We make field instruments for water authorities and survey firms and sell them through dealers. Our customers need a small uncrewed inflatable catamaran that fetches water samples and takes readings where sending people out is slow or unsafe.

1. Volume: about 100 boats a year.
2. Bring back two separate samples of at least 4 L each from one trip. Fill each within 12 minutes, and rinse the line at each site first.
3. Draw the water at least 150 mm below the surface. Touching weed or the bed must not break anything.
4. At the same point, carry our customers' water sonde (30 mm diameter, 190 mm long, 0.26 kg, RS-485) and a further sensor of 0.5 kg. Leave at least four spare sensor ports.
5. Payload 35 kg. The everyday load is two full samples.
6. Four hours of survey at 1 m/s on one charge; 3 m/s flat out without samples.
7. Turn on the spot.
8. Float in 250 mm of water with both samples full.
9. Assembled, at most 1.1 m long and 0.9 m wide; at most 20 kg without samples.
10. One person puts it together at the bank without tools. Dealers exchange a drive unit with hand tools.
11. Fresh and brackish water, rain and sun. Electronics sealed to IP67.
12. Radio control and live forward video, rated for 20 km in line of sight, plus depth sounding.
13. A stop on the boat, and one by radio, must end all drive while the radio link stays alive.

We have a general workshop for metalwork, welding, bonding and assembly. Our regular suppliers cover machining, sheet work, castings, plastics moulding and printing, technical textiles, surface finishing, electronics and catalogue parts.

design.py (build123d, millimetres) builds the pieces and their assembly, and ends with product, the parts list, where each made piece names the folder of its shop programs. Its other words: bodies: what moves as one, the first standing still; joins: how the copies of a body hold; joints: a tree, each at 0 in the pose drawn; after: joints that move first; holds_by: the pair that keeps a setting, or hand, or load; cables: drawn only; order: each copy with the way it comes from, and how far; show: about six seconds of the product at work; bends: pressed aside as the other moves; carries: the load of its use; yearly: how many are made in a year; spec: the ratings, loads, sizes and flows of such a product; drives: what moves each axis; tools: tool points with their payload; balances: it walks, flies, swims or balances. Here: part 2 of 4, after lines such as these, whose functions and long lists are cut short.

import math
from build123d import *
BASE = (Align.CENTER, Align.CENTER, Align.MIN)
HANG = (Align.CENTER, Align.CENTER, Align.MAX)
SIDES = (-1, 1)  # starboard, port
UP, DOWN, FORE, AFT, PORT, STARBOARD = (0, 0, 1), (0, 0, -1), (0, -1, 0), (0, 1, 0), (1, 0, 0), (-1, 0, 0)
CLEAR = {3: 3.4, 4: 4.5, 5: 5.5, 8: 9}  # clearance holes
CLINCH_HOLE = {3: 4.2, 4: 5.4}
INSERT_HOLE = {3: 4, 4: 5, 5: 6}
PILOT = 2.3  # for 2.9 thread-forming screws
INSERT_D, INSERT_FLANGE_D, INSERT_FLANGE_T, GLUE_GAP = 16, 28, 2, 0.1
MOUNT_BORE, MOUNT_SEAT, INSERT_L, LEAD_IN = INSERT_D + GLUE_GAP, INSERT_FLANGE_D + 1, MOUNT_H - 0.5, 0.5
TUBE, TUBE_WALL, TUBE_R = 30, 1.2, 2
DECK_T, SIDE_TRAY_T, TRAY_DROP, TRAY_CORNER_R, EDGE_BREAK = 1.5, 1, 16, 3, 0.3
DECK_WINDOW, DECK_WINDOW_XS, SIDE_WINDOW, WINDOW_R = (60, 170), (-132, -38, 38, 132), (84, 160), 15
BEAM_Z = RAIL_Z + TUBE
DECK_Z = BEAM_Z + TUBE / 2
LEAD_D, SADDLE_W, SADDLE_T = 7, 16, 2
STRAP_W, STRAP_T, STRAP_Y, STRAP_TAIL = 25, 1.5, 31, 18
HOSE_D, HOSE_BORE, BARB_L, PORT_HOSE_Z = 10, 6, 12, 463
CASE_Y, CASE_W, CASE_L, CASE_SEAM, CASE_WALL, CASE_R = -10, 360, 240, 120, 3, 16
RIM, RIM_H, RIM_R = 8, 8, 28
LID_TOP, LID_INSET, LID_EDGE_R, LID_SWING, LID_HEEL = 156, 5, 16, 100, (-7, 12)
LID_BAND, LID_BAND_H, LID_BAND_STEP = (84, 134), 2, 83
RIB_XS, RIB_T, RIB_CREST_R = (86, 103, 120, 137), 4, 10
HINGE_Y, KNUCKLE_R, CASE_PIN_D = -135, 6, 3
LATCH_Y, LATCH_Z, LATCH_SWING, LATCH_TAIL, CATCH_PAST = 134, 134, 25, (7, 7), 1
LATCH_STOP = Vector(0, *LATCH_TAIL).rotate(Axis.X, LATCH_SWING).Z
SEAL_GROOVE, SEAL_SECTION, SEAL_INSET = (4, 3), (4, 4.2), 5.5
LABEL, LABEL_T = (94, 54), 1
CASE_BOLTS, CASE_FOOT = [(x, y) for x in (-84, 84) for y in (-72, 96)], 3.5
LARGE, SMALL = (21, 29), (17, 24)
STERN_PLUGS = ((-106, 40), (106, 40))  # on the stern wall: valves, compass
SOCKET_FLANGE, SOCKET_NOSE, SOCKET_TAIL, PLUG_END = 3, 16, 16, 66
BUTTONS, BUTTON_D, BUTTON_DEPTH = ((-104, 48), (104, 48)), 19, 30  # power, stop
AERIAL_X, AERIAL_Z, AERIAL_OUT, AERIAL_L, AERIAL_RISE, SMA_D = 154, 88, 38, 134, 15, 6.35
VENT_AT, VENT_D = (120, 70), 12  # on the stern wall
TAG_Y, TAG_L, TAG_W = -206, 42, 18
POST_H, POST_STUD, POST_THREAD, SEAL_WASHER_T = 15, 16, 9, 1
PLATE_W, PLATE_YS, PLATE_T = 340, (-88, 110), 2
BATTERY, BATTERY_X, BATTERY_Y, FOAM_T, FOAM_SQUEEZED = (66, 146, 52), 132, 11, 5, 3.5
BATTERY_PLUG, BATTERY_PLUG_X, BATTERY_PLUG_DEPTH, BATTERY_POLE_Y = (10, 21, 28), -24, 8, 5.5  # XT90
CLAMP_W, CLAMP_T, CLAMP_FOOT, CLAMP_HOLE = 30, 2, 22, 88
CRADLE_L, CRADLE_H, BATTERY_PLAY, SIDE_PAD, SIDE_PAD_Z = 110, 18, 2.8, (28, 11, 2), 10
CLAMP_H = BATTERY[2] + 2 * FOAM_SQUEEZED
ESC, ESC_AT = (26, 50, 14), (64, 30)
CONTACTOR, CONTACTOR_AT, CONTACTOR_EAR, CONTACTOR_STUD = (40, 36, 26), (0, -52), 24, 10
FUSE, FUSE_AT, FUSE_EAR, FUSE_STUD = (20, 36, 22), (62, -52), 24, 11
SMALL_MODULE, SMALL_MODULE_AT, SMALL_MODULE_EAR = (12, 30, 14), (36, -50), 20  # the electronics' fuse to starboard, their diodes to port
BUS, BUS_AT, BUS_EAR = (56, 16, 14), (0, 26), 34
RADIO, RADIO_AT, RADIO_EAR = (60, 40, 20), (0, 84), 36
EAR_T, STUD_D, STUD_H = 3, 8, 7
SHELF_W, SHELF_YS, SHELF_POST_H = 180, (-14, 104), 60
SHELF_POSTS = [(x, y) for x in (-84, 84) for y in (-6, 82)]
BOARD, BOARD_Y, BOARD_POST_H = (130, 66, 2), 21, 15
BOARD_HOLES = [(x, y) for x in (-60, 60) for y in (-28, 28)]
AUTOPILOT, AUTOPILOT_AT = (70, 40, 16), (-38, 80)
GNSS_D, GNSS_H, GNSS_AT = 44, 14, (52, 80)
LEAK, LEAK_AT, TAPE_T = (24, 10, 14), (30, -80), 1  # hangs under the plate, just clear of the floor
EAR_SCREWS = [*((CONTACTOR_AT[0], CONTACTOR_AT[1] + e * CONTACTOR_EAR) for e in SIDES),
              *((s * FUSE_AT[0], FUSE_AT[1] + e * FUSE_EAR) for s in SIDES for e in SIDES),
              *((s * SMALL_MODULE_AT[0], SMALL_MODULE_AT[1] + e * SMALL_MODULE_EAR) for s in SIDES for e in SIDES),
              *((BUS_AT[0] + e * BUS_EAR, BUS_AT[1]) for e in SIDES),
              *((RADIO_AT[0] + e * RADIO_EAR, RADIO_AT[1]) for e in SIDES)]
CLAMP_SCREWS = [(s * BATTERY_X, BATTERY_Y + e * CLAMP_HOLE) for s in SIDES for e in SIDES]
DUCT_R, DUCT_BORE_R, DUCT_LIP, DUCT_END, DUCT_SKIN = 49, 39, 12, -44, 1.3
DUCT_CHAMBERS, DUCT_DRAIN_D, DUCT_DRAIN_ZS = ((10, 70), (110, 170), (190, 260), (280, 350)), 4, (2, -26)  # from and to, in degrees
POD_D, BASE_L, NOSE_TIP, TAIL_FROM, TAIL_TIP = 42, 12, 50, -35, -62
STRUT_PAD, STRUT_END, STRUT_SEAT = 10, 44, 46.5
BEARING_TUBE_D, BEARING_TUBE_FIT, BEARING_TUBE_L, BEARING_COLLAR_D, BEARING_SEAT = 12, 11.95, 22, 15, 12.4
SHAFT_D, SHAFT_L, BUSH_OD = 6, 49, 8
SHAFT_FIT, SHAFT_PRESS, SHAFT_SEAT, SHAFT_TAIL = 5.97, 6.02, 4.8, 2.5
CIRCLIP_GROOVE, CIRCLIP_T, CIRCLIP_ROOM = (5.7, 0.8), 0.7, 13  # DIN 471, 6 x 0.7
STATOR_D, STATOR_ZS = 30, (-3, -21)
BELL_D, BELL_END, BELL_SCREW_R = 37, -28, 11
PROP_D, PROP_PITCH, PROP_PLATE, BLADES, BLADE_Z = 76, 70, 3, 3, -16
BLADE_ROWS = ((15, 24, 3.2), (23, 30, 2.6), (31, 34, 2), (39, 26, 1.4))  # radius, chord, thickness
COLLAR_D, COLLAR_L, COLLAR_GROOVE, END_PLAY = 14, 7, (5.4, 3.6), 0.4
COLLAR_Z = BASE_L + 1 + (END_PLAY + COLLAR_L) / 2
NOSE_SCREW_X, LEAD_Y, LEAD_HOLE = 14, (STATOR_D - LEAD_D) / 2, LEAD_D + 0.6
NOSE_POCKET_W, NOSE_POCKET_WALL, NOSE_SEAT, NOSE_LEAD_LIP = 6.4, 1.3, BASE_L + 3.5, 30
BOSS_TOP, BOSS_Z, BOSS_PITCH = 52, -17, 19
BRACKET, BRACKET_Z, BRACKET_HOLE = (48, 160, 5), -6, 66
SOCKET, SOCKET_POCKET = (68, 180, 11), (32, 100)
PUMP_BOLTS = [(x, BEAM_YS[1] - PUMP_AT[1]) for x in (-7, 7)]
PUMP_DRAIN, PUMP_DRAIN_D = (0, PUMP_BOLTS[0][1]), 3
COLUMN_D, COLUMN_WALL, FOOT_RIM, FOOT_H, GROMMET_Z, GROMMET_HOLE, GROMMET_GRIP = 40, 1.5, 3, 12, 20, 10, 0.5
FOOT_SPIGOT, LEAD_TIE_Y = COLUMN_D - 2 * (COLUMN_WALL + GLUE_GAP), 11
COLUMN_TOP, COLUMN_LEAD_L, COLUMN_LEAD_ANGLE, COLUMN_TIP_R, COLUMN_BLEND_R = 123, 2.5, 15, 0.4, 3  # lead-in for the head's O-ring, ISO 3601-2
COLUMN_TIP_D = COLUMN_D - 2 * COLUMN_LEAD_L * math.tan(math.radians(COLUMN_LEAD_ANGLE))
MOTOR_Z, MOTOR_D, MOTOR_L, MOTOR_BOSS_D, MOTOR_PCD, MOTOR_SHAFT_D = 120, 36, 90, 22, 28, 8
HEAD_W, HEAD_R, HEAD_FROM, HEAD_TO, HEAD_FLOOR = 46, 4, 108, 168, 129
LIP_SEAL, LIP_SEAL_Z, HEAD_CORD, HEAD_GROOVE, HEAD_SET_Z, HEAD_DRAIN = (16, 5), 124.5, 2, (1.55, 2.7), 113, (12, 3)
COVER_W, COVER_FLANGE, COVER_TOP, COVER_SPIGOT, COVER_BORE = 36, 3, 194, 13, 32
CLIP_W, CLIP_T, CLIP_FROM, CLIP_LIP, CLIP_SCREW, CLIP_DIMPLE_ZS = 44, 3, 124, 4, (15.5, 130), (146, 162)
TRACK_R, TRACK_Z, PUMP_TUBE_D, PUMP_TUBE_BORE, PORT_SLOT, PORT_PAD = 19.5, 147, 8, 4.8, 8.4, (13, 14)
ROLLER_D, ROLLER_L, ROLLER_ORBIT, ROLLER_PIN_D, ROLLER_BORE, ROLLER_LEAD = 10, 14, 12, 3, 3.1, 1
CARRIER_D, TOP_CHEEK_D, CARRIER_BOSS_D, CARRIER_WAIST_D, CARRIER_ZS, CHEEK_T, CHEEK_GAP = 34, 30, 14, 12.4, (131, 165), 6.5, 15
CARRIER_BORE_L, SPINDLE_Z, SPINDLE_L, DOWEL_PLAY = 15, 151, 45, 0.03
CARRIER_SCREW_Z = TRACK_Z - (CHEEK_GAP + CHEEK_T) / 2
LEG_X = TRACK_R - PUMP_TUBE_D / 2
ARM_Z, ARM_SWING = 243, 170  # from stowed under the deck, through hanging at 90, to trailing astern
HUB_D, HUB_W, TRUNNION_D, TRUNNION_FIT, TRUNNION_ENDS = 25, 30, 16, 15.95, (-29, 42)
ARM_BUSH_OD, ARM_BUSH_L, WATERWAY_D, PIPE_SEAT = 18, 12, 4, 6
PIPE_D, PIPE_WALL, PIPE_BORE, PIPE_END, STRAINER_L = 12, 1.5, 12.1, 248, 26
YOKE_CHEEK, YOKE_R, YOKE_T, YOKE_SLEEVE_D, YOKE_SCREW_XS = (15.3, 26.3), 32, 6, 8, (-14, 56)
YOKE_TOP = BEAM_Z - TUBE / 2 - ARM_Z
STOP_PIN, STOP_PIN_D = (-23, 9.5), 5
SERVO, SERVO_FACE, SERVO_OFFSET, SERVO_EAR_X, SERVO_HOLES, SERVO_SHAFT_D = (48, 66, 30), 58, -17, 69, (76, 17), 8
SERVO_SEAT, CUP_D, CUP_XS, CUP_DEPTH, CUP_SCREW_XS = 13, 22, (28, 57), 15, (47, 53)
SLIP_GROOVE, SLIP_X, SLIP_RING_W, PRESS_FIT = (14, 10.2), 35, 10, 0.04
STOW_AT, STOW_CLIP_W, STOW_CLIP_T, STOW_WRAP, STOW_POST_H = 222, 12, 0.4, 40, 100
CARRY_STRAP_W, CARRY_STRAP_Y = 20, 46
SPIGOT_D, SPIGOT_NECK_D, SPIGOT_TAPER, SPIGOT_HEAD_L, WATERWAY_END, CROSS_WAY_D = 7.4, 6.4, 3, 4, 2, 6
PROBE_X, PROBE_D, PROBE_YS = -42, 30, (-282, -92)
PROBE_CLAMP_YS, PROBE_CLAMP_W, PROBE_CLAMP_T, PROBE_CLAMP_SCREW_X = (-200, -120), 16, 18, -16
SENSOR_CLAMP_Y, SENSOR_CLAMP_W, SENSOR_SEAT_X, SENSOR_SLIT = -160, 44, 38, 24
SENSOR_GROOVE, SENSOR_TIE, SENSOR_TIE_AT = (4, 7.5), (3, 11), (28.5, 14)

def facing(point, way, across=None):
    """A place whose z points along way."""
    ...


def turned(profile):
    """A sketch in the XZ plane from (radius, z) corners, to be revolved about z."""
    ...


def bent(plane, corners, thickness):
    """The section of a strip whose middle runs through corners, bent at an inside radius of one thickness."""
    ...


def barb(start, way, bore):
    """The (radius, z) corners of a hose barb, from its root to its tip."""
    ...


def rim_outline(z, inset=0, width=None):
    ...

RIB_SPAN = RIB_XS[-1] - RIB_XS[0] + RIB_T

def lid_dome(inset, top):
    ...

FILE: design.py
def make_case_lid():
    shell, room = lid_dome(LID_INSET, LID_TOP), lid_dome(RIM + CASE_WALL, LID_TOP - CASE_WALL)
    raised = lid_dome(LID_INSET - 1, LID_TOP + LID_BAND_H)
    crest, inner_y, heel = LID_TOP + LID_BAND_H, CASE_L / 2 - 14, (HINGE_Y + LID_HEEL[0], CASE_SEAM + LID_HEEL[1])
    with BuildPart() as lid:
        add(raised)
        with Locations(*((s * sum(LID_BAND) / 2, 0, CASE_SEAM) for s in SIDES)):  # two raised bands, with a step near each end
            Box(LID_BAND[1] - LID_BAND[0], 2 * CASE_L, LID_TOP, align=BASE, mode=Mode.INTERSECT)
        with Locations((0, 0, crest - 0.8)):
            Box(CASE_W, 2 * LID_BAND_STEP, 1, align=BASE, mode=Mode.SUBTRACT)
        add(shell)
        extrude(rim_outline(CASE_SEAM), amount=RIM_H)
        with BuildSketch(*(Plane.YZ.offset(s * x) for s in SIDES for x in RIB_XS)):  # ribs that end as hinge knuckles
            with BuildLine():
                Polyline(heel, (HINGE_Y - 5, CASE_SEAM + 1), (-inner_y, CASE_SEAM + 1), (-inner_y, crest + 0.5))
                RadiusArc(heel, (-inner_y, crest + 0.5), 42)
            make_face()
            with Locations((HINGE_Y, CASE_SEAM)):
                Circle(KNUCKLE_R)
        extrude(amount=RIB_T / 2, both=True)
        for xs, foot in (((RIB_XS[0], RIB_XS[-1]), CASE_SEAM + 1), (RIB_XS[1:-1], LATCH_Z + LATCH_STOP)):  # ribs beside and above the latches
            with BuildSketch(*(Plane.YZ.offset(s * x) for s in SIDES for x in xs)):
                rib = Polygon((inner_y, foot), (LATCH_Y + 5, foot), (LATCH_Y + 5, crest + 0.5), (inner_y, crest + 0.5), align=None)
                fillet(rib.vertices().sort_by(Axis((0, 0, 0), (1, 1, 0)))[-1], RIB_CREST_R)
            extrude(amount=RIB_T / 2, both=True)
        add(room, mode=Mode.SUBTRACT)
        extrude(rim_outline(CASE_SEAM, SEAL_INSET - SEAL_GROOVE[0] / 2, SEAL_GROOVE[0]), amount=SEAL_GROOVE[1], mode=Mode.SUBTRACT)
        with Locations((0, HINGE_Y, CASE_SEAM)):
            Cylinder(CASE_PIN_D / 2 + 0.1, CASE_W, rotation=(0, 90, 0), mode=Mode.SUBTRACT)
        with Locations((0, LATCH_Y, LATCH_Z)):
            Cylinder(CASE_PIN_D / 2 - 0.04, CASE_W, rotation=(0, 90, 0), mode=Mode.SUBTRACT)
        with BuildSketch(Plane.XY.offset(LID_TOP)):
            RectangleRounded(*LABEL, 4)
        extrude(amount=-LABEL_T, mode=Mode.SUBTRACT)
    return lid.part


def make_lid_seal():
    with BuildPart() as seal:
        extrude(rim_outline(CASE_SEAM + SEAL_GROOVE[1], SEAL_INSET - SEAL_SECTION[0] / 2, SEAL_SECTION[0]), amount=-SEAL_SECTION[1])
    return seal.part


def make_latch():
    """About its pin; the hook's ramp draws the lid onto the seal, and shut it lies past centre under the catch."""
    back, under = CATCH_PAST + 0.1, CASE_SEAM - RIM_H - LATCH_Z
    with BuildPart() as latch:
        with BuildSketch(Plane.YZ):
            Circle(4)
            Polygon((3.5, 0), (4.5, under + 6), (4.5, under - 14), (1, under - 14), (1, under - 8), (-8, under - 3.5), (-8, under - 1.6), (-1, under), (back, under), (back, under + 6), (-2, under + 10), (-2, 0), align=None)
            Polygon((-2, 0), (3.5, 0), (LATCH_TAIL[0] + 2, LATCH_TAIL[1] - 2), LATCH_TAIL, align=None)  # meets the ribs above it when open
            Circle(CASE_PIN_D / 2, mode=Mode.SUBTRACT)
        extrude(amount=RIB_SPAN / 2 - RIB_T - 0.2, both=True)
    return latch.part


def make_case_handle():
    with BuildPart() as handle:
        with BuildSketch(Plane.XZ):
            with Locations((0, -20)):
                RectangleRounded(116, 56, 6)
            with Locations((0, 0)):
                RectangleRounded(92, 64, 8, mode=Mode.SUBTRACT)
        extrude(amount=6, both=True)
    return handle.part


def make_name_plate():
    with BuildPart() as plate:
        with BuildSketch():
            RectangleRounded(*LABEL, 4)
        extrude(amount=LABEL_T)
    return plate.part


def panel_socket(size):
    """z = 0 is the outside of the wall."""
    r, ring = size[0] / 2, size[1] / 2
    with BuildPart() as socket:
        revolve(turned([(0, -SOCKET_TAIL), (r - 3, -SOCKET_TAIL), (r - 3, -11), (r, -11), (r, 0), (ring - 1, 0), (ring - 1, SOCKET_FLANGE), (r, SOCKET_FLANGE),
                        (r, SOCKET_NOSE), (r - 2, SOCKET_NOSE), (r - 2, 7), (0, 7)]))
        with Locations((0, r - 2, 7)):
            Box(2, 2, SOCKET_NOSE - 7, align=BASE)  # key
    return socket.part


def plug_body(size):
    r = size[0] / 2
    with BuildPart() as body:
        revolve(turned([(0, 7), (r - 2.1, 7), (r - 2.1, SOCKET_NOSE), (r - 0.5, SOCKET_NOSE), (r - 0.5, 22), (r - 2, 22), (r - 2, 28), (r + 1, 28), (r + 1, 44), (r - 2, 50), (r - 2, PLUG_END - 4), (0, PLUG_END - 4)]))
        with Locations((0, r - 2, 7)):
            Box(2.2, 2.2, SOCKET_NOSE - 7, align=BASE, mode=Mode.SUBTRACT)
    return body.part


def fluted_ring(profile, radius, start, length):
    with BuildPart() as ring:
        revolve(turned(profile))
        with Locations((0, 0, start)):
            with PolarLocations(radius, 10):
                Box(1.6, 2.5, length, align=BASE, mode=Mode.SUBTRACT)
    return ring.part


def coupling_ring(size):
    r, out = size[0] / 2, size[1] / 2
    return fluted_ring([(r, 6), (out, 6), (out, 25), (out - 2, 27), (r - 1.9, 27), (r - 1.9, 22), (r, 22)], out, 10, 18)


def gland_nut(size):
    r = size[0] / 2
    return fluted_ring([(r - 2, 51), (r + 2, 51), (r + 2, PLUG_END - 3), (r - 1, PLUG_END), (LEAD_D / 2, PLUG_END), (LEAD_D / 2, PLUG_END - 4), (r - 2, PLUG_END - 4)], r + 2, 53, 14)


def make_socket_cap():
    r, out = SMALL[0] / 2, SMALL[1] / 2
    return fluted_ring([(r, 5), (out, 5), (out, SOCKET_NOSE + 2), (out - 2, SOCKET_NOSE + 4), (0, SOCKET_NOSE + 4), (0, SOCKET_NOSE), (r, SOCKET_NOSE)], out, 8, 14)


def panel_nut(d, flats, height):
    with BuildPart() as nut:
        with BuildSketch():
            RegularPolygon(flats / 2, 6, major_radius=False, rotation=30)
            Circle(d / 2, mode=Mode.SUBTRACT)
        extrude(amount=height)
    return nut.part


def make_button():
    r = BUTTON_D / 2
    with BuildPart() as button:
        revolve(turned([(0, -BUTTON_DEPTH), (r - 2, -BUTTON_DEPTH), (r - 2, -18), (r, -18), (r, 0), (r + 1.5, 0), (r + 1.5, 1), (r - 1, 2), (r - 2, 2), (r - 2, 3.5), (0, 3.5)]))
    return button.part


def make_aerial():
    with BuildPart() as aerial:
        revolve(turned([(0, -12), (SMA_D / 2, -12), (SMA_D / 2, 0), (5.5, 0), (5.5, 14), (4.5, 15), (4.5, AERIAL_OUT), (0, AERIAL_OUT)]))
        with Locations((0, 0, AERIAL_OUT)):
            Cylinder(6, 10, rotation=(90, 0, 0))
        with Locations(facing((0, 0, AERIAL_OUT), PORT)):
            Cone(4.8, 3.6, AERIAL_L, align=BASE)
        fillet(aerial.edges().group_by(Axis.X)[-1], 2.5)
    return aerial.part


def make_vent():
    with BuildPart() as vent:
        revolve(turned([(0, -9), (VENT_D / 2, -9), (VENT_D / 2, 0), (8.5, 0), (8.5, 5), (7, 6), (0, 6)]))
    return vent.part


def make_cable_tag():
    """A flag label round a lead along z."""
    with BuildPart() as tag:
        with BuildSketch():
            Circle(LEAD_D / 2 + 0.5)
            Rectangle(TAG_L, 0.6, align=(Align.MIN, Align.CENTER))
            Circle(LEAD_D / 2, mode=Mode.SUBTRACT)
        extrude(amount=TAG_W / 2, both=True)
    return tag.part


# ---------------------------------------------------------------- inside the case

def make_plate_standoff():
    """Its solid stud goes through the case's floor on a bonded seal, and its tapped hole is blind, so no thread leads into the case.
    A thin nut outside keeps it there when the case is taken off the deck."""
    with BuildPart() as post:
        with BuildSketch():
            RegularPolygon(5, 6, major_radius=False, rotation=30)
        extrude(amount=POST_H)
        Cylinder(2.5, POST_STUD, align=HANG)
        chamfer(post.edges().group_by(Axis.Z)[0], LEAD_IN)
        with Locations((0, 0, POST_H)):
            Hole(2.5, POST_THREAD)
    return post.part


def make_equipment_plate():
    """Also the heat spreader of the speed controllers and the radio."""
    with BuildPart() as plate:
        with BuildSketch():
            with Locations((0, sum(PLATE_YS) / 2)):
                RectangleRounded(PLATE_W, PLATE_YS[1] - PLATE_YS[0], 10)
            with Locations(*((x, PLATE_YS[1]) for x, _ in STERN_PLUGS)):
                RectangleRounded(SMALL[0] + 3, SOCKET_TAIL, 3, mode=Mode.SUBTRACT)  # to pass the stern sockets
            for holes, d in ((CASE_BOLTS, CLEAR[5]), (CLAMP_SCREWS, CLINCH_HOLE[4]), (EAR_SCREWS, CLINCH_HOLE[3]), (SHELF_POSTS, CLEAR[3])):
                with Locations(*holes):
                    Circle(d / 2, mode=Mode.SUBTRACT)
        extrude(amount=PLATE_T)
    return plate.part


def make_shelf():
    """It leaves the fuses open from above. Leads go round its edges, so it lifts out once they are unplugged."""
    with BuildPart() as shelf:
        with BuildSketch():
            with Locations((0, sum(SHELF_YS) / 2)):
                RectangleRounded(SHELF_W, SHELF_YS[1] - SHELF_YS[0], 6)
            with Locations(*SHELF_POSTS, *((x, y + BOARD_Y) for x, y in BOARD_HOLES)):
                Circle(CLEAR[3] / 2, mode=Mode.SUBTRACT)
        extrude(amount=PLATE_T)
    return shelf.part


def clamp_corners():
    leg, t = (BATTERY[1] + BATTERY_PLAY + CLAMP_T) / 2, CLAMP_T
    return [(-leg - CLAMP_FOOT, t / 2), (-leg, t / 2), (-leg, CLAMP_H + t / 2), (leg, CLAMP_H + t / 2), (leg, t / 2), (leg + CLAMP_FOOT, t / 2)]


def make_battery_clamp():
    with BuildPart() as clamp:
        extrude(bent(Plane.YZ, clamp_corners(), CLAMP_T), amount=CLAMP_W / 2, both=True)
        with Locations(*((0, e * CLAMP_HOLE) for e in SIDES)):
            Hole(CLEAR[4] / 2)
    return clamp.part


def make_battery_cradle():
    wall, t = (BATTERY[0] + BATTERY_PLAY + CLAMP_T) / 2, CLAMP_T
    with BuildPart() as cradle:
        extrude(bent(Plane.XZ, [(-wall, CRADLE_H), (-wall, t / 2), (wall, t / 2), (wall, CRADLE_H)], t), amount=CRADLE_L / 2, both=True)
        Box(CLAMP_W, 2 * clamp_corners()[-1][0], t, align=BASE)
        with Locations(*((0, e * CLAMP_HOLE) for e in SIDES)):
            Hole(CLEAR[4] / 2)
    return cradle.part


def make_battery_pad():
    with BuildPart() as pad:
        with BuildSketch():
            RectangleRounded(CLAMP_W, BATTERY[1] - 16, 3)
        extrude(amount=FOAM_T)
    return pad.part


def make_battery_side_pad():
    with BuildPart() as pad:
        with BuildSketch():
            RectangleRounded(*SIDE_PAD[:2], 3)
        extrude(amount=SIDE_PAD[2])
    return pad.part


def module(size, ears=(), studs=(), corner=3):
    """The housing of a bought module, with its mounting ears and terminal studs."""
    with BuildPart() as housing:
        with BuildSketch():
            RectangleRounded(*size[:2], corner)
        extrude(amount=size[2])
        chamfer(housing.edges().group_by(Axis.Z)[-1], 1)
        if ears:
            with BuildSketch():
                SlotCenterPoint((0, 0), ears, 10)
                with Locations(ears, (-ears[0], -ears[1])):
                    Circle(CLEAR[3] / 2, mode=Mode.SUBTRACT)
            extrude(amount=EAR_T)
        for x, y in studs:
            with Locations((x, y, size[2])):
                Cylinder(STUD_D / 2, STUD_H, align=BASE)
    return housing.part


def make_battery():
    pack = module(BATTERY, corner=6)
    with BuildPart() as battery:
        add(pack)
        with BuildSketch(Plane.XY.offset(BATTERY[2])):  # socket
            with Locations((BATTERY_PLUG_X, 0)):
                RectangleRounded(BATTERY_PLUG[0] - 0.06, BATTERY_PLUG[1] - 0.06, 3)
        extrude(amount=-BATTERY_PLUG_DEPTH, mode=Mode.SUBTRACT)
    return battery.part


def make_battery_plug():
    body = module(BATTERY_PLUG)
    with BuildPart() as plug:
        add(body)
        with Locations(*((0, s * BATTERY_POLE_Y) for s in SIDES)):
            Hole(2.1)
    return plug.part


def make_speed_controller():
    body = module(ESC)
    with BuildPart() as controller:
        add(body)
        with Locations((0, 0, ESC[2])):
            with GridLocations(4, 1, 5, 1):
                Box(2, ESC[1] - 10, 6, mode=Mode.SUBTRACT)  # fins
    return controller.part


def make_contactor():
    return module(CONTACTOR, (0, CONTACTOR_EAR), [(s * CONTACTOR_STUD, e * CONTACTOR_STUD) for s in SIDES for e in SIDES])


def make_fuse():
    return module(FUSE, (0, FUSE_EAR), [(0, e * FUSE_STUD) for e in SIDES])


def make_small_module():
    return module(SMALL_MODULE, (0, SMALL_MODULE_EAR))


def make_bus_bar():
    return module(BUS, (BUS_EAR, 0), [(x, 0) for x in (-22, -11, 0, 11, 22)])


def make_radio():
    return module(RADIO, (RADIO_EAR, 0))


def make_autopilot():
    return module(AUTOPILOT, corner=8)


def make_satellite_receiver():
    with BuildPart() as receiver:
        Cylinder(GNSS_D / 2, GNSS_H, align=BASE)
        fillet(receiver.edges().group_by(Axis.Z)[-1], 4)
    return receiver.part


def make_leak_sensor():
    return module(LEAK)


def make_leak_sensor_tape():
    with BuildPart() as tape:
        Box(*LEAK[:2], TAPE_T, align=BASE)
    return tape.part


def make_sampler_board():
    with BuildPart() as board:
        with BuildSketch():
            Rectangle(*BOARD[:2])
            with Locations(*BOARD_HOLES):
                Circle(1.6, mode=Mode.SUBTRACT)
        extrude(amount=BOARD[2])
    return board.part


# ---------------------------------------------------------------- thrusters

RADIALS = [facing((0, 0, STRUT_PAD / 2), way, UP) for way in (PORT, AFT, STARBOARD, FORE)]
BOSS_HOLES = [(x * BOSS_PITCH / 2, BOSS_Z + z * BOSS_PITCH / 2) for x in SIDES for z in SIDES]
BRACKET_SCREWS = [(x, BRACKET_Z - z) for x, z in BOSS_HOLES]
SHAFT_GROOVES = [(CIRCLIP_GROOVE, -CIRCLIP_GROOVE[1] / 2), (COLLAR_GROOVE, COLLAR_Z - BELL_END)]


def ogive(radius, start, tip):
    """A sketch to revolve: a cone with a curved flank and a blunt tip."""
    with BuildSketch(Plane.XZ) as half:
        with BuildLine():
            Polyline((0, tip), (0, start), (radius, start))
            Bezier((radius, start), (radius, start + 0.55 * (tip - start)), (0.35 * radius, tip), (0, tip))
        make_face()
    return half.sketch


def make_duct():
    """A hollow foil-section ring that floods; four vanes carry the tail cone."""
    with BuildPart() as duct:
        with BuildSketch(Plane.XZ) as foil:
            with BuildLine():
                throat = Line((DUCT_BORE_R, DUCT_END), (DUCT_BORE_R, -2))
                mouth = TangentArc(throat @ 1, (DUCT_BORE_R + 3, DUCT_LIP - 2), tangent=(0, 1))
                ThreePointArc(mouth @ 1, (DUCT_R - 3, DUCT_LIP), (DUCT_R, DUCT_LIP - 4))
                belt = Line((DUCT_R, DUCT_LIP - 4), (DUCT_R, -4))
                back = TangentArc(belt @ 1, (DUCT_BORE_R + 2, DUCT_END), tangent=(0, -1))
                Line(back @ 1, throat @ 0)
            make_face()
        revolve(axis=Axis.Z)
        for start, end in DUCT_CHAMBERS:
            with BuildSketch(Plane.XZ.rotated((0, 0, start))):
                offset(foil.sketch_local, amount=-DUCT_SKIN)
            revolve(axis=Axis.Z, revolution_arc=end - start, mode=Mode.SUBTRACT)
            with Locations(*(Rot(0, 0, (start + end) / 2) * facing((DUCT_BORE_R + 3, 0, z), PORT) for z in DUCT_DRAIN_ZS)):
                Cylinder(DUCT_DRAIN_D / 2, DUCT_R - DUCT_BORE_R, align=BASE, mode=Mode.SUBTRACT)
        with BuildSketch(Plane.XZ.offset(-BOSS_TOP)):  # mounting boss
            with Locations((0, BOSS_Z)):
                RectangleRounded(BOSS_PITCH + 10, BOSS_PITCH + 10, 5)
        extrude(amount=BOSS_TOP - DUCT_BORE_R - 1)
        revolve(ogive(POD_D / 2, TAIL_FROM, TAIL_TIP), axis=Axis.Z)
        with BuildSketch(Plane.YZ.rotated((0, 0, 45)), Plane.XZ.rotated((0, 0, 45))):
            with Locations((0, (TAIL_FROM + DUCT_END) / 2)):
                SlotOverall(TAIL_FROM - DUCT_END - 1, 2.4, rotation=90)
        extrude(amount=DUCT_BORE_R + 1, both=True)
        revolve(ogive(POD_D / 2 - 2.5, TAIL_FROM, TAIL_TIP + 3), axis=Axis.Z, mode=Mode.SUBTRACT)
        with Locations((0, 0, TAIL_TIP)):
            Cylinder(2, 10, mode=Mode.SUBTRACT)  # drain
        for angle in (0, 90):  # recesses for the struts
            Box(2 * STRUT_END + 0.2, STRUT_PAD + 0.4, 2 * DUCT_LIP, align=BASE, rotation=(0, 0, angle), mode=Mode.SUBTRACT)
        with Locations(*(place * Pos(0, 0, STRUT_SEAT) for place in RADIALS)):
            Cylinder(3.1, 5, align=BASE, mode=Mode.SUBTRACT)
            Cylinder(1.6, 4, align=HANG, mode=Mode.SUBTRACT)
        with Locations(*(facing((x, BOSS_TOP, z), AFT) for x, z in BOSS_HOLES)):
            Cylinder(INSERT_HOLE[3] / 2, 7.5, align=HANG, mode=Mode.SUBTRACT)
    return duct.part


def make_stator_base():
    with BuildPart() as base:
        Cylinder(POD_D / 2, BASE_L, align=BASE)
        with BuildSketch(Plane.YZ, Plane.XZ):  # struts
            with Locations((0, STRUT_PAD / 2)):
                SlotOverall(STRUT_PAD - 0.4, 4.5, rotation=90)
        extrude(amount=STRUT_END - 2, both=True)
        with Locations(*(place * Pos(0, 0, STRUT_END) for place in RADIALS)):
            Box(STRUT_PAD, STRUT_PAD, 9, align=HANG)
            Cylinder(PILOT / 2, 8, align=HANG, mode=Mode.SUBTRACT)
        with Locations((0, 0, BASE_L)):
            Cylinder(POD_D / 2 - 2.2, 2, align=BASE)  # spigot for the nose cone
            Cylinder(POD_D / 2 - 3.4, 2, align=BASE, mode=Mode.SUBTRACT)
        with Locations(facing((0, 0, 0), DOWN)):
            CounterSinkHole(BEARING_SEAT / 2, BEARING_SEAT / 2 + LEAD_IN, counter_sink_angle=90)
        with Locations((0, LEAD_Y)):
            Hole(LEAD_HOLE / 2)
        with Locations(*((s * NOSE_SCREW_X, 0, BASE_L) for s in SIDES)):
            Hole(PILOT / 2, 9)
    return base.part


def make_bearing_tube():
    """Carries both bushes in one reamed bore, and the stator on a seat that is turned in the same chucking; it is bonded into the base up to its collar."""
    with BuildPart() as tube:
        with Locations((0, 0, -BEARING_TUBE_L)):
            Cylinder(BEARING_TUBE_FIT / 2, BEARING_TUBE_L + BASE_L, align=BASE)
        chamfer(tube.edges().filter_by(GeomType.CIRCLE), LEAD_IN)
        Cylinder(BEARING_COLLAR_D / 2, -STATOR_ZS[0], align=HANG)
        Hole(BUSH_OD / 2)
    return tube.part


def nose_pockets(z, width):
    """From each screw of the nose cone outward."""
    with BuildSketch(Plane.XY.offset(z)) as pockets:
        with Locations(*((s * (NOSE_SCREW_X + POD_D / 4), 0) for s in SIDES)):
            SlotCenterToCenter(POD_D / 2, width)
    return pockets.sketch


def make_nose_cone():
    """Its two screws sit in pockets that open sideways through the skin."""
    with BuildPart() as nose:
        revolve(ogive(POD_D / 2, BASE_L, NOSE_TIP), axis=Axis.Z)
        revolve(ogive(POD_D / 2 - 2, BASE_L, NOSE_TIP - 3), axis=Axis.Z, mode=Mode.SUBTRACT)
        with Locations(*((s * NOSE_SCREW_X, 0, BASE_L) for s in SIDES)):  # bosses under the screws
            Cylinder(3.3, 3, align=BASE)
        extrude(nose_pockets(NOSE_SEAT - NOSE_POCKET_WALL, NOSE_POCKET_W + 2 * NOSE_POCKET_WALL), amount=NOSE_TIP)
        revolve(ogive(POD_D / 2, BASE_L, NOSE_TIP), axis=Axis.Z, mode=Mode.INTERSECT)
        extrude(nose_pockets(NOSE_SEAT, NOSE_POCKET_W), amount=NOSE_TIP, mode=Mode.SUBTRACT)
        with Locations(*((s * NOSE_SCREW_X, 0, NOSE_SEAT) for s in SIDES)):
            Cylinder(1.6, 10, mode=Mode.SUBTRACT)
        with Locations((0, LEAD_Y, BASE_L)):
            Cylinder(LEAD_HOLE / 2, NOSE_TIP, align=BASE, mode=Mode.SUBTRACT)
        with Locations((0, LEAD_Y, NOSE_LEAD_LIP)):  # leaves a blunt lip beside the lead
            Box(LEAD_HOLE, POD_D, NOSE_TIP, align=(Align.CENTER, Align.MIN, Align.MIN), mode=Mode.SUBTRACT)
    return nose.part


def make_stator():
    """Nine wound teeth, potted in epoxy."""
    with BuildPart() as stator:
        with BuildSketch(Plane.XY.offset(STATOR_ZS[1])):
            Circle(STATOR_D / 2)
            Circle(BEARING_TUBE_D / 2, mode=Mode.SUBTRACT)
            with PolarLocations(STATOR_D / 2, 9, 30):
                Rectangle(2, 1.6, mode=Mode.SUBTRACT)
        extrude(amount=STATOR_ZS[0] - STATOR_ZS[1])
    return stator.part


def make_rotor():
    """An iron bell with twelve magnets."""
    floor, gap = BELL_END + SHAFT_SEAT, STATOR_D / 2 + 0.6
    with BuildPart() as rotor:
        revolve(turned([(SHAFT_D / 2, BELL_END), (BELL_D / 2, BELL_END), (BELL_D / 2, -2), (gap, -2), (gap, floor), (SHAFT_D / 2, floor)]))
        with Locations((0, 0, -2)):
            with PolarLocations(gap, 12):
                Box(3, 1.5, 19, align=HANG, mode=Mode.SUBTRACT)
        with Locations(*((s * BELL_SCREW_R, 0) for s in SIDES)):
            Hole(1.5)
    return rotor.part


def make_thruster_shaft():
    """Thrust astern goes from the rotor through a circlip into the shaft, and by the collar's set screw, which stands in a groove, to the front bush."""
    with BuildPart() as shaft:
        with Locations((0, 0, -SHAFT_TAIL)):
            Cylinder(SHAFT_FIT / 2, SHAFT_TAIL + SHAFT_L, align=BASE)
        chamfer(shaft.edges().filter_by(GeomType.CIRCLE), LEAD_IN)
        Cylinder(SHAFT_PRESS / 2, SHAFT_SEAT, align=BASE)  # pressed into the rotor
        for (d, width), middle in SHAFT_GROOVES:
            with Locations((0, 0, middle)):
                Cylinder(SHAFT_D, width, mode=Mode.SUBTRACT)
                Cylinder(d / 2, width)
    return shaft.part


def make_circlip():
    inner = CIRCLIP_GROOVE[0] / 2
    with BuildPart() as ring:
        with BuildSketch():
            with Locations((0, 0.25)):
                Circle(inner + 1.05)
            with Locations((0, -1.7)):
                Rectangle(6.3, 5, align=(Align.CENTER, Align.MAX))  # lugs
            Circle(inner + 2.7, mode=Mode.INTERSECT)
            Circle(inner, mode=Mode.SUBTRACT)
            Rectangle(1.5, 10, align=(Align.CENTER, Align.MAX), mode=Mode.SUBTRACT)
            with Locations(*((s * 1.95, -3.9) for s in SIDES)):
                Circle(0.6, mode=Mode.SUBTRACT)
        extrude(amount=CIRCLIP_T)
    return ring.part


def make_shaft_collar():
    with BuildPart() as collar:
        Cylinder(COLLAR_D / 2, COLLAR_L, align=BASE)
        chamfer(collar.edges().filter_by(GeomType.CIRCLE), LEAD_IN)
        Hole(SHAFT_D / 2)
        with Locations(facing((0, 0, COLLAR_L / 2), PORT)):
            Cylinder(1.5, COLLAR_D, align=BASE, mode=Mode.SUBTRACT)  # M3
    return collar.part


def propeller(hand):
    with BuildPart() as blade:
        for radius, chord, thickness in BLADE_ROWS:
            with BuildSketch(Plane.YZ.offset(radius)):
                with Locations((0, BLADE_Z)):
                    SlotOverall(chord, thickness, rotation=hand * math.degrees(math.atan(PROP_PITCH / (2 * math.pi * radius))))
        loft()
        Cylinder(PROP_D / 2, 4 * BELL_D, mode=Mode.INTERSECT)
    with BuildPart() as screw:
        with Locations((0, 0, -1.5)):
            Cylinder(POD_D / 2, PROP_PLATE - BELL_END - 1.5, align=HANG)
        with PolarLocations(0, BLADES):
            add(blade.part)
        revolve(turned([(0, BELL_END), (BELL_D / 2 + 0.15, BELL_END), (BELL_D / 2 + 0.15, -2), (BELL_D / 2 + 0.65, -1.5), (0, -1.5)]), mode=Mode.SUBTRACT)
        with Locations(*((s * BELL_SCREW_R, 0) for s in SIDES)):
            Hole(CLEAR[3] / 2)
        Hole(CIRCLIP_ROOM / 2)
    return screw.part


def make_starboard_propeller():
    return propeller(1)


def make_port_propeller():
    return propeller(-1)


def make_thruster_bracket():
    """Lies flat, its length along y, the face for the duct at z = 0."""
    with BuildPart() as bracket:
        with BuildSketch():
            SlotOverall(BRACKET[1], BRACKET[0], rotation=90)
            with Locations(*BRACKET_SCREWS):
                Circle(CLEAR[3] / 2, mode=Mode.SUBTRACT)
            with Locations(*((0, e * BRACKET_HOLE) for e in SIDES)):
                Circle(CLEAR[5] / 2, mode=Mode.SUBTRACT)
        extrude(amount=BRACKET[2])
    return bracket.part


def make_thruster_socket():
    """Bonded under the float, as a fin socket is; the face for the bracket at z = 0."""
    with BuildPart() as socket:
        for z, size in ((0, BRACKET), (SOCKET[2] - 2, SOCKET), (SOCKET[2], SOCKET)):
            with BuildSketch(Plane.XY.offset(z)):
                SlotOverall(size[1] + 2, size[0] + 2, rotation=90)
        loft(ruled=True)
        with BuildSketch():
            RectangleRounded(*SOCKET_POCKET, 5)
        extrude(amount=SOCKET[2] - 3, mode=Mode.SUBTRACT)
        with Locations(*((0, e * BRACKET_HOLE) for e in SIDES)):
            Cylinder(INSERT_HOLE[5] / 2, SOCKET[2] - 1.5, align=BASE, mode=Mode.SUBTRACT)
    return socket.part


# ---------------------------------------------------------------- peristaltic pump

HEAD_SET_SCREWS = [facing((0, 0, HEAD_SET_Z), (s, s, 0)) for s in SIDES]
HEAD_INSERTS = [place * Pos(0, 0, COLUMN_D / 2 + 8) for place in HEAD_SET_SCREWS]
ROLLER_PLACES = [Rot(0, 0, 30 + 120 * k) * Pos(ROLLER_ORBIT, 0, TRACK_Z) for k in range(3)]
MOTOR_SCREWS = [Rot(0, 0, 45 + 90 * k) * Pos(MOTOR_PCD / 2, 0, HEAD_FLOOR) for k in range(4)]
CLIP_INSERTS = [facing((s * CLIP_SCREW[0], e * HEAD_W / 2, CLIP_SCREW[1]), (0, e, 0)) for e in SIDES for s in SIDES]


def make_pump_foot():
    with BuildPart() as foot:
        Cylinder(COLUMN_D / 2, FOOT_RIM, align=BASE)
        Cylinder(FOOT_SPIGOT / 2, FOOT_H, align=BASE)
        chamfer(foot.edges().group_by(Axis.Z)[-1], LEAD_IN)
        with Locations(*PUMP_BOLTS):
            Hole(2)  # M4
        with Locations(PUMP_DRAIN):
            Hole(PUMP_DRAIN_D / 2)  # empties the column through the stern beam
    return foot.part


def make_pump_column():
    """Its tip is narrower than the head's O-ring in its groove, so the ring, wiped with silicone grease, rides up a cone with rounded edges."""
    with BuildPart() as column:
        revolve(turned([(0, FOOT_RIM), (COLUMN_D / 2, FOOT_RIM), (COLUMN_D / 2, COLUMN_TOP - COLUMN_LEAD_L), (COLUMN_TIP_D / 2, COLUMN_TOP), (0, COLUMN_TOP)]))
        fillet(column.edges().filter_by(GeomType.CIRCLE).sort_by(Axis.Z)[1], COLUMN_BLEND_R)
        fillet(column.edges().group_by(Axis.Z)[-1], COLUMN_TIP_R)
        Hole(COLUMN_D / 2 - COLUMN_WALL)
        with Locations(facing((0, 0, GROMMET_Z), AFT)):
            Cylinder(GROMMET_HOLE / 2, COLUMN_D, align=BASE, mode=Mode.SUBTRACT)
    return column.part


def make_grommet():
    """As it sits in the column's curved wall, on the column's axis."""
    r = COLUMN_D / 2
    with BuildPart() as grommet:
        for outer, inner in ((r + 2, r), (r - COLUMN_WALL, r - COLUMN_WALL - 2)):  # flanges
            with BuildSketch():
                Circle(outer)
                Circle(inner, mode=Mode.SUBTRACT)
            extrude(amount=r, both=True)
        with Locations(facing((0, 0, 0), AFT)):
            Cylinder(GROMMET_HOLE / 2 + 2, COLUMN_D, align=BASE, mode=Mode.INTERSECT)
        with Locations(facing((0, r - COLUMN_WALL - 2, 0), AFT)):
            Cylinder(GROMMET_HOLE / 2, COLUMN_WALL + 4, align=BASE)
            Hole((LEAD_D - GROMMET_GRIP) / 2)
    return grommet.part


def make_pump_motor():
    """Planetary gear motor, front face at z = 0"""
    with BuildPart() as motor:
        r = MOTOR_D / 2
        revolve(turned([(0, -MOTOR_L - 2), (6, -MOTOR_L - 2), (6, -MOTOR_L), (r - 1, -MOTOR_L), (r - 0.1, 1 - MOTOR_L), (r - 0.1, -33), (r, -33), (r, 0), (MOTOR_BOSS_D / 2, 0),
                        (MOTOR_BOSS_D / 2, 2.5), (MOTOR_SHAFT_D / 2 + 0.05, 2.5), (MOTOR_SHAFT_D / 2 + 0.05, -7), (0, -7)]))
        with PolarLocations(MOTOR_PCD / 2, 4, 45):
            Hole(1.5, 7)
        with Locations((0, -6, -MOTOR_L)):
            Box(24, 4, 14, align=HANG)  # terminals under their suppressor
    return motor.part


def flatted_shaft(d, inside, length, flat):
    with BuildPart() as shaft:
        with Locations((0, 0, -inside)):
            Cylinder(d / 2 - 0.02, inside + length, align=BASE)
        chamfer(shaft.edges().group_by(Axis.Z)[-1], 0.4)
        with Locations((d - 1, 0, length)):
            Box(d, d, flat, align=HANG, mode=Mode.SUBTRACT)
    return shaft.part


def make_pump_housing():
    """A lip seal on the shaft, sealing washers under the motor's screws and an O-ring on the column shut the motor off from the wet head.
    The column's lead-in ends above the ring's groove, in a recess round the motor's seat.
    The ports are slots, open upward, into which the tube is laid with its joiners on."""
    column, boss, seal = COLUMN_D / 2 + 0.15, MOTOR_BOSS_D / 2 + 0.1, (LIP_SEAL[0] + GLUE_GAP) / 2
    groove, groove_z, boss_z, shaft = COLUMN_D / 2 + HEAD_GROOVE[0], MOTOR_Z - HEAD_GROOVE[1], MOTOR_Z + 2.8, MOTOR_SHAFT_D / 2 + 1
    with BuildPart() as housing:
        with BuildSketch(Plane.XY.offset(HEAD_FROM)):
            RectangleRounded(HEAD_W, HEAD_W, HEAD_R)
        extrude(amount=HEAD_TO - HEAD_FROM)
        with Locations(*((s * LEG_X, HEAD_W / 2 + CLIP_T, TRACK_Z) for s in SIDES)):  # pads on which the joiners' flanges bear
            Box(PORT_PAD[0], CLIP_T + HEAD_R, PORT_PAD[1], align=(Align.CENTER, Align.MAX, Align.CENTER))
        revolve(turned([(0, HEAD_FROM), (column + 0.5, HEAD_FROM), (column, HEAD_FROM + 0.5), (column, groove_z), (groove, groove_z), (groove, MOTOR_Z), (column, MOTOR_Z),
                        (column, COLUMN_TOP), (MOTOR_D / 2, COLUMN_TOP), (MOTOR_D / 2, MOTOR_Z), (boss, MOTOR_Z), (boss, boss_z),
                        (shaft, boss_z), (shaft, LIP_SEAL_Z), (seal, LIP_SEAL_Z), (seal, HEAD_FLOOR - 0.5), (seal + 0.5, HEAD_FLOOR),
                        (TRACK_R, HEAD_FLOOR), (TRACK_R, HEAD_TO - 0.5), (TRACK_R + 0.5, HEAD_TO), (0, HEAD_TO)]), mode=Mode.SUBTRACT)
        with BuildSketch(Plane.XZ):
            with Locations(*((s * LEG_X, HEAD_TO) for s in SIDES)):
                SlotCenterToCenter(2 * (HEAD_TO - TRACK_Z), PORT_SLOT, rotation=90)
        extrude(amount=-HEAD_W, mode=Mode.SUBTRACT)
        with Locations(*MOTOR_SCREWS):
            Hole(CLEAR[3] / 2, HEAD_FLOOR - MOTOR_Z)
        with Locations(*CLIP_INSERTS):
            Hole(INSERT_HOLE[3] / 2, 7)
        with Locations(*HEAD_SET_SCREWS):
            Cylinder(CLEAR[4] / 2 - 0.1, HEAD_W, align=BASE, mode=Mode.SUBTRACT)
        with Locations(facing((0, 0, CARRIER_SCREW_Z), AFT)):
            Cylinder(2.5, HEAD_W, align=BASE, mode=Mode.SUBTRACT)  # for the key, under the clip
        with Locations((TRACK_R - 3, 0, HEAD_FLOOR - 0.5)):
            Box(HEAD_W, *HEAD_DRAIN, align=(Align.MIN, Align.CENTER, Align.MIN), mode=Mode.SUBTRACT)  # drain, below the seal's top
        with Locations(*HEAD_INSERTS):
            Cylinder(INSERT_HOLE[4] / 2, 12, mode=Mode.SUBTRACT)
    return housing.part


def make_lip_seal():
    r, bore, height = LIP_SEAL[0] / 2, MOTOR_SHAFT_D / 2, LIP_SEAL[1]
    with BuildPart() as seal:
        revolve(turned([(bore + 0.5, 0), (r - 0.4, 0), (r, 0.4), (r, height), (r - 1.2, height), (r - 1.2, 1.2), (bore + 1.5, 1.2), (bore + 1.5, height - 0.5),
                        (bore + 0.4, height - 0.5), (bore - 0.2, height - 1.5), (bore + 0.5, height - 3)]))
    return seal.part


def make_head_ring():
    with BuildPart() as ring:
        Torus((COLUMN_D + HEAD_CORD) / 2, HEAD_CORD / 2)
    return ring.part

def make_pump_cover():
    """Its skirt comes down round the carrier's top cheek and keeps the tube on the rollers."""
    with BuildPart() as cover:
        with BuildSketch(Plane.XY.offset(HEAD_TO)):
            RectangleRounded(HEAD_W, HEAD_W, HEAD_R)
        extrude(amount=COVER_FLANGE)
        with BuildSketch(Plane.XY.offset(HEAD_TO)):
            RectangleRounded(COVER_W, COVER_W, HEAD_R)
        extrude(amount=COVER_TOP - HEAD_TO)
        chamfer(cover.edges().group_by(Axis.Z)[-1], 1.5)
        with Locations((0, 0, HEAD_TO)):
            Cylinder(TRACK_R - 0.15, COVER_SPIGOT, align=HANG)
        chamfer(cover.edges().group_by(Axis.Z)[0], 0.6)
        with Locations((0, 0, COVER_TOP - 6)):
            Cylinder(COVER_BORE / 2, COVER_TOP, align=HANG, mode=Mode.SUBTRACT)
        with Locations((0, 0, COVER_TOP)):
            Hole((BUSH_OD + GLUE_GAP) / 2)
    return cover.part


def pump_clip(ports):
    """On the +y face; its lip holds the cover down."""
    face, lip = HEAD_W / 2, HEAD_TO + COVER_FLANGE
    with BuildPart() as clip:
        with BuildSketch(Plane.YZ):
            Polygon((face, CLIP_FROM), (face + CLIP_T, CLIP_FROM), (face + CLIP_T, lip + 1.5), (face + 1.5, lip + CLIP_T), (face - CLIP_LIP, lip + CLIP_T), (face - CLIP_LIP, lip), (face, lip), align=None)
        extrude(amount=CLIP_W / 2, both=True)
        with Locations(*((s * 7, face + CLIP_T, CLIP_FROM + 4) for s in SIDES)):
            Box(3, 4, lip - CLIP_FROM - 6, align=BASE)  # ribs
        with Locations(*(facing((s * CLIP_SCREW[0], face, CLIP_SCREW[1]), AFT) for s in SIDES)):
            Cylinder(1.6, 3 * CLIP_T, mode=Mode.SUBTRACT)
        with Locations(*(facing((s * CLIP_SCREW[0], face + CLIP_T, z), AFT) for s in SIDES for z in CLIP_DIMPLE_ZS)):
            Hole(1.5, 1)
        for x in ports:  # notches, open sideways, that pass the hoses
            with Locations((x, face, TRACK_Z)):
                Box(PORT_PAD[0] + 0.6, 3 * CLIP_T, PORT_PAD[1] + 0.6, mode=Mode.SUBTRACT)
    return clip.part


def make_pump_clip():
    return pump_clip([])


def make_port_clip():
    return pump_clip([-LEG_X, LEG_X])


def make_roller_carrier():
    """The rollers squeeze the tube's two walls by 22 %; the small top cheek lets the flattened tube past. A set screw bears on the flat of the motor's shaft"""
    low, high = CARRIER_ZS
    with BuildPart() as carrier:
        with Locations((0, 0, low)):
            Cylinder(CARRIER_BOSS_D / 2, high - low, align=BASE)
        with Locations((0, 0, TRACK_Z)):
            Cylinder(TOP_CHEEK_D / 2, CHEEK_GAP / 2 + CHEEK_T, align=BASE)
            Cylinder(CARRIER_D / 2, CHEEK_GAP / 2 + CHEEK_T, align=HANG)
            Cylinder(CARRIER_D / 2, CHEEK_GAP, mode=Mode.SUBTRACT)
            Cylinder(CARRIER_WAIST_D / 2, CHEEK_GAP)
            Hole((SHAFT_D + DOWEL_PLAY) / 2)
        with Locations(facing((0, 0, low), DOWN)):
            Hole(MOTOR_SHAFT_D / 2, CARRIER_BORE_L)
        with Locations(*ROLLER_PLACES):
            Hole((ROLLER_PIN_D + DOWEL_PLAY) / 2)
        with Locations(facing((0, 0, CARRIER_SCREW_Z), AFT)):
            Cylinder(2, CARRIER_D, align=BASE, mode=Mode.SUBTRACT)  # M4
    return carrier.part


def make_roller():
    with BuildPart() as roller:
        Cylinder(ROLLER_D / 2, ROLLER_L)
        chamfer(roller.edges().filter_by(GeomType.CIRCLE), ROLLER_LEAD)
        Hole(ROLLER_BORE / 2)
    return roller.part


def make_pump_tube():
    end = HEAD_W / 2 + CLIP_T
    with BuildPart() as tube:
        with BuildLine() as path:
            Line((-LEG_X, end), (-LEG_X, 0))
            ThreePointArc((-LEG_X, 0), (0, -LEG_X), (LEG_X, 0))
            Line((LEG_X, 0), (LEG_X, end))
        with BuildSketch(Plane(origin=(-LEG_X, end, 0), z_dir=FORE)):
            Circle(PUMP_TUBE_D / 2)
            Circle(PUMP_TUBE_BORE / 2, mode=Mode.SUBTRACT)
        sweep(path=path.wire())
    return tube.part


def make_hose_joiner():
    with BuildPart() as joiner:
        revolve(turned([(1.7, -BARB_L), *barb(0, -1, PUMP_TUBE_BORE)[::-1], (5.5, 0), (5.5, CLIP_T), *barb(CLIP_T, 1, HOSE_BORE), (1.7, CLIP_T + BARB_L)]))
    return joiner.part


# ---------------------------------------------------------------- sampling arm

STOP_PINS = [Vector(0, *STOP_PIN), Vector(0, STOP_PIN[0], -STOP_PIN[1]).rotate(Axis.X, ARM_SWING)]
SERVO_SCREWS = [(SERVO_OFFSET + e * SERVO_HOLES[0] / 2, s * SERVO_HOLES[1] / 2) for e in SIDES for s in SIDES]
YOKE_SCREWS = [facing((x, TUBE / 2 + YOKE_T, BEAM_Z - ARM_Z), AFT) for x in YOKE_SCREW_XS]
YOKE_MOUTH = (0, -1, -1)
STOW_HEIGHT = DECK_Z - DECK_T - STOW_POST_H - ARM_Z


def make_arm_yoke():
    """The hub goes in through the open jaws; the two bushes, bonded in after it, lock it there. Its flange is screwed to the stern beam from astern."""
    inner, outer = YOKE_CHEEK
    with BuildPart() as yoke:
        with BuildSketch(Plane.YZ.offset(inner), Plane.YZ.offset(-outer)):
            Circle(YOKE_R)
            Polygon((-YOKE_R, 0), (YOKE_R, 0), (TUBE / 2 + YOKE_T, YOKE_TOP), (-TUBE / 2, YOKE_TOP), align=None)
            Circle((ARM_BUSH_OD + GLUE_GAP) / 2, mode=Mode.SUBTRACT)
            Rectangle(2 * YOKE_R, TRUNNION_D + 0.3, rotation=225, align=(Align.MIN, Align.CENTER), mode=Mode.SUBTRACT)
        extrude(amount=outer - inner)
        with Locations((-outer, 0, YOKE_TOP)):
            Box(outer + SERVO_EAR_X, TUBE, YOKE_T, align=(Align.MIN, Align.CENTER, Align.MAX))
        with Locations((-outer, TUBE / 2, YOKE_TOP - YOKE_T)):
            Box(outer + SERVO_EAR_X, YOKE_T, YOKE_T + TUBE - TUBE_R, align=Align.MIN)  # flange
        with BuildSketch(Plane.YZ.offset(SERVO_EAR_X)):  # the servo's plate
            reach = SERVO_HOLES[0] / 2 + 7
            Polygon((SERVO_OFFSET - reach, -21), (SERVO_OFFSET + reach, -21), (SERVO_OFFSET + reach, 21), (TUBE / 2 + YOKE_T, YOKE_TOP), (-TUBE / 2, YOKE_TOP), (SERVO_OFFSET - reach, 21), align=None)
            with Locations((SERVO_OFFSET, 0)):
                Rectangle(SERVO[1] + 0.6, SERVO[2] + 0.6, mode=Mode.SUBTRACT)
            with Locations(*SERVO_SCREWS):
                Circle(CLEAR[4] / 2, mode=Mode.SUBTRACT)
        extrude(amount=-7)
        with Locations(*((outer, e * 13, 17) for e in SIDES)):
            Box(SERVO_EAR_X - outer - 1, 4, YOKE_TOP - 18, align=(Align.MIN, Align.CENTER, Align.MIN))  # webs
        with Locations(*YOKE_SCREWS):
            Hole((YOKE_SLEEVE_D + GLUE_GAP) / 2, YOKE_T)
        with Locations(*(facing(pin, PORT) for pin in STOP_PINS)):
            Cylinder((STOP_PIN_D + GLUE_GAP) / 2, 2 * outer, mode=Mode.SUBTRACT)
    return yoke.part


def make_arm_hub():
    """Along z. Water passes from the pipe's seat through the hollow trunnion to the hose's spigot."""
    r, trunnion, half = HUB_D / 2, TRUNNION_FIT / 2, HUB_W / 2
    hose_end, servo_end = TRUNNION_ENDS
    tip = hose_end - BARB_L
    with BuildPart() as hub:
        revolve(turned([(0, tip), (HOSE_BORE / 2, tip), (SPIGOT_D / 2, tip + SPIGOT_TAPER), (SPIGOT_D / 2, tip + SPIGOT_HEAD_L),
                        (SPIGOT_NECK_D / 2, tip + SPIGOT_HEAD_L), (SPIGOT_NECK_D / 2, hose_end),
                        (trunnion - LEAD_IN, hose_end), (trunnion, hose_end + LEAD_IN), (trunnion, -half), (r, -half), (r, half), (trunnion, half),
                        (trunnion, servo_end - LEAD_IN), (trunnion - LEAD_IN, servo_end), (0, servo_end)]))
        with Locations((0, 0, WATERWAY_END)):
            Cylinder(WATERWAY_D / 2, WATERWAY_END - tip, align=HANG, mode=Mode.SUBTRACT)
        with Locations((0, 0, SLIP_X)):  # groove for the clutch ring
            Cylinder(r, SLIP_GROOVE[1], mode=Mode.SUBTRACT)
            Cylinder(SLIP_GROOVE[0] / 2, SLIP_GROOVE[1])
        with Locations(facing((0, -PIPE_SEAT, 0), FORE)):
            Cylinder(PIPE_BORE / 2, HUB_D, align=BASE, mode=Mode.SUBTRACT)
            Cylinder(CROSS_WAY_D / 2, PIPE_SEAT, align=HANG, mode=Mode.SUBTRACT)
    return hub.part


def make_clutch_cup():
    """Along z. It is set-screwed on the flat of the servo's shaft and drives the hub through a tolerance ring, which slips at 5 N m: a snag, or the bed, folds the arm astern.
    The servo then drives it against the stowing stop and takes its zero there again."""
    start, end = CUP_XS
    r, bore, shaft = CUP_D / 2, TRUNNION_D / 2, SERVO_SHAFT_D / 2
    with BuildPart() as cup:
        revolve(turned([(bore + LEAD_IN, start), (r, start), (r, end), (shaft, end), (shaft, start + CUP_DEPTH), (bore, start + CUP_DEPTH), (bore, start + LEAD_IN)]))
        with Locations(*(facing((0, 0, z), PORT) for z in CUP_SCREW_XS)):
            Cylinder(2, CUP_D, align=BASE, mode=Mode.SUBTRACT)  # M4
    return cup.part


def make_clutch_ring():
    """A split band with sprung waves, drawn as it lies between groove and cup."""
    inner, outer = (SLIP_GROOVE[0] - PRESS_FIT) / 2, (TRUNNION_D + PRESS_FIT) / 2
    with BuildPart() as ring:
        Cylinder(outer, SLIP_RING_W - 3)
        with PolarLocations(outer, 16):
            Cylinder(outer - inner - 0.3, SLIP_RING_W, mode=Mode.SUBTRACT)
        Cylinder(inner + 0.3, SLIP_RING_W)
        Hole(inner)
        Box(2 * outer, 1, SLIP_RING_W, align=(Align.MIN, Align.CENTER, Align.CENTER), mode=Mode.SUBTRACT)
    return ring.part


def make_stow_clip():
    """A spring clip round the pipe, which lies along y. It holds the stowed arm without current and lets go at about 10 N, which is 2.3 N m."""
    r, top = (PIPE_D + STOW_CLIP_T - PRESS_FIT) / 2, STOW_HEIGHT - STOW_CLIP_T / 2
    with BuildPart() as clip:
        with BuildSketch(Plane.XZ):
            with BuildLine():
                FilletPolyline((0, top), (r, top), (r, 0), radius=3 * STOW_CLIP_T)
                jaw = CenterArc((0, 0), r, 0, -STOW_WRAP)
                lip = JernArc(jaw @ 1, jaw % 1, 3 * STOW_CLIP_T, 2 * STOW_WRAP)
                Line(lip @ 1, lip @ 1 + (lip % 1) * 5)
                mirror(about=Plane.YZ)
            trace(line_width=STOW_CLIP_T)
        extrude(amount=STOW_CLIP_W / 2, both=True)
        with Locations((0, 0, STOW_HEIGHT)):
            Hole(CLEAR[4] / 2, 2 * STOW_CLIP_T)
    return clip.part


def make_intake_pipe():
    with BuildPart() as pipe:
        Cylinder(PIPE_D / 2, PIPE_END - PIPE_SEAT, align=BASE)
        Hole(PIPE_D / 2 - PIPE_WALL)
    return pipe.part


def make_strainer():
    """z = 0 is the end of the pipe."""
    with BuildPart() as strainer:
        r = PIPE_D / 2
        revolve(turned([(PIPE_BORE / 2, -12), (r + 2, -12), (r + 3, 0), (r + 3, STRAINER_L - 2), (r + 1, STRAINER_L), (0, STRAINER_L), (0, STRAINER_L - 1.5), (r - 1, STRAINER_L - 1.5), (r - 1, 0), (PIPE_BORE / 2, 0)]))
        for angle in (0, 45, 90, 135):
            with Locations((0, 0, 4)):
                Box(3 * PIPE_D, 1.2, STRAINER_L - 8, align=BASE, rotation=(0, 0, angle), mode=Mode.SUBTRACT)
    return strainer.part


def make_probe():
    """Multi-parameter sonde along z, its lead at z = 0, the sensors inside a slotted guard."""
    length, r = PROBE_YS[1] - PROBE_YS[0], PROBE_D / 2
    with BuildPart() as probe:
        revolve(turned([(0, 0), (6, 0), (6, 8), (r, 16), (r, length), (r - 2, length), (r - 2, length - 45), (0, length - 45)]))
        with Locations((0, 0, length - 38)):
            for angle in (0, 90):
                Box(2 * PROBE_D, 6, 28, align=BASE, rotation=(0, 0, angle), mode=Mode.SUBTRACT)
        with Locations((0, 0, length - 45)):
            with PolarLocations(7.5, 5):
                Cylinder(3.5, 32, align=BASE)
    return probe.part


def make_probe_clamp():
    """One screw draws the slit shut on both the pipe and the probe."""
    with BuildPart() as clamp:
        with BuildSketch(Plane.XZ):
            Circle(PIPE_D / 2 + 3)
            with Locations((PROBE_X, 0)):
                Circle(PROBE_D / 2 + 3)
            Rectangle(-PROBE_X, PROBE_CLAMP_T, align=(Align.MAX, Align.CENTER))
            Rectangle(-PROBE_X, 2, align=(Align.MAX, Align.CENTER), mode=Mode.SUBTRACT)
            Circle(PIPE_D / 2 + 0.02, mode=Mode.SUBTRACT)
            with Locations((PROBE_X, 0)):
                Circle(PROBE_D / 2 + 0.02, mode=Mode.SUBTRACT)
        extrude(amount=PROBE_CLAMP_W / 2, both=True)
        for x, d in ((0, PIPE_D), (PROBE_X, PROBE_D)):
            with Locations(*(facing((x, e * PROBE_CLAMP_W / 2, 0), (0, e, 0)) for e in SIDES)):
                Cone(d / 2 - LEAD_IN, d / 2 + LEAD_IN, 2 * LEAD_IN, align=HANG, mode=Mode.SUBTRACT)
        with Locations((PROBE_CLAMP_SCREW_X, 0)):
            Hole(CLEAR[4] / 2)
    return clamp.part


def make_sensor_clamp():
    """Screwed tight on the pipe; a further sensor lies in its groove, held by two ties through the slots."""
    depth, half = SENSOR_GROOVE
    with BuildPart() as clamp:
        with BuildSketch(Plane.XZ):
            Circle(PIPE_D / 2 + 3)
            Rectangle(SENSOR_SEAT_X, PROBE_CLAMP_T, align=(Align.MIN, Align.CENTER))
            Rectangle(SENSOR_SLIT, 2, align=(Align.MIN, Align.CENTER), mode=Mode.SUBTRACT)
            Circle(PIPE_D / 2 + 0.02, mode=Mode.SUBTRACT)
            Polygon((SENSOR_SEAT_X, -half), (SENSOR_SEAT_X, half), (SENSOR_SEAT_X - depth, 0), align=None, mode=Mode.SUBTRACT)
        extrude(amount=SENSOR_CLAMP_W / 2, both=True)
        with Locations(*(facing((0, e * SENSOR_CLAMP_W / 2, 0), (0, e, 0)) for e in SIDES)):
            Cone(PIPE_D / 2 - LEAD_IN, PIPE_D / 2 + LEAD_IN, 2 * LEAD_IN, align=HANG, mode=Mode.SUBTRACT)
        with Locations(*((SENSOR_TIE_AT[0], e * SENSOR_TIE_AT[1], 0) for e in SIDES)):
            Box(*SENSOR_TIE, 2 * PROBE_CLAMP_T, mode=Mode.SUBTRACT)
        with Locations((-PROBE_CLAMP_SCREW_X, 0)):
            Hole(CLEAR[4] / 2)
    return clamp.part


def make_carrying_strap():
    """Drawn parked, flat round the deck's three inner webs; z = 0 is the top of the deck. For carrying it goes round the middle web and the stowed pipe."""
    reach = DECK_WINDOW_XS[-1] - DECK_WINDOW[0] / 2
    with BuildPart() as strap:
        with BuildSketch(Plane.XZ):
            with Locations((0, -DECK_T / 2)):
                RectangleRounded(2 * (reach + STRAP_T), DECK_T + 2 * STRAP_T, STRAP_T)
                Rectangle(2 * reach, DECK_T, mode=Mode.SUBTRACT)
        extrude(amount=CARRY_STRAP_W / 2, both=True)
    return strap.part
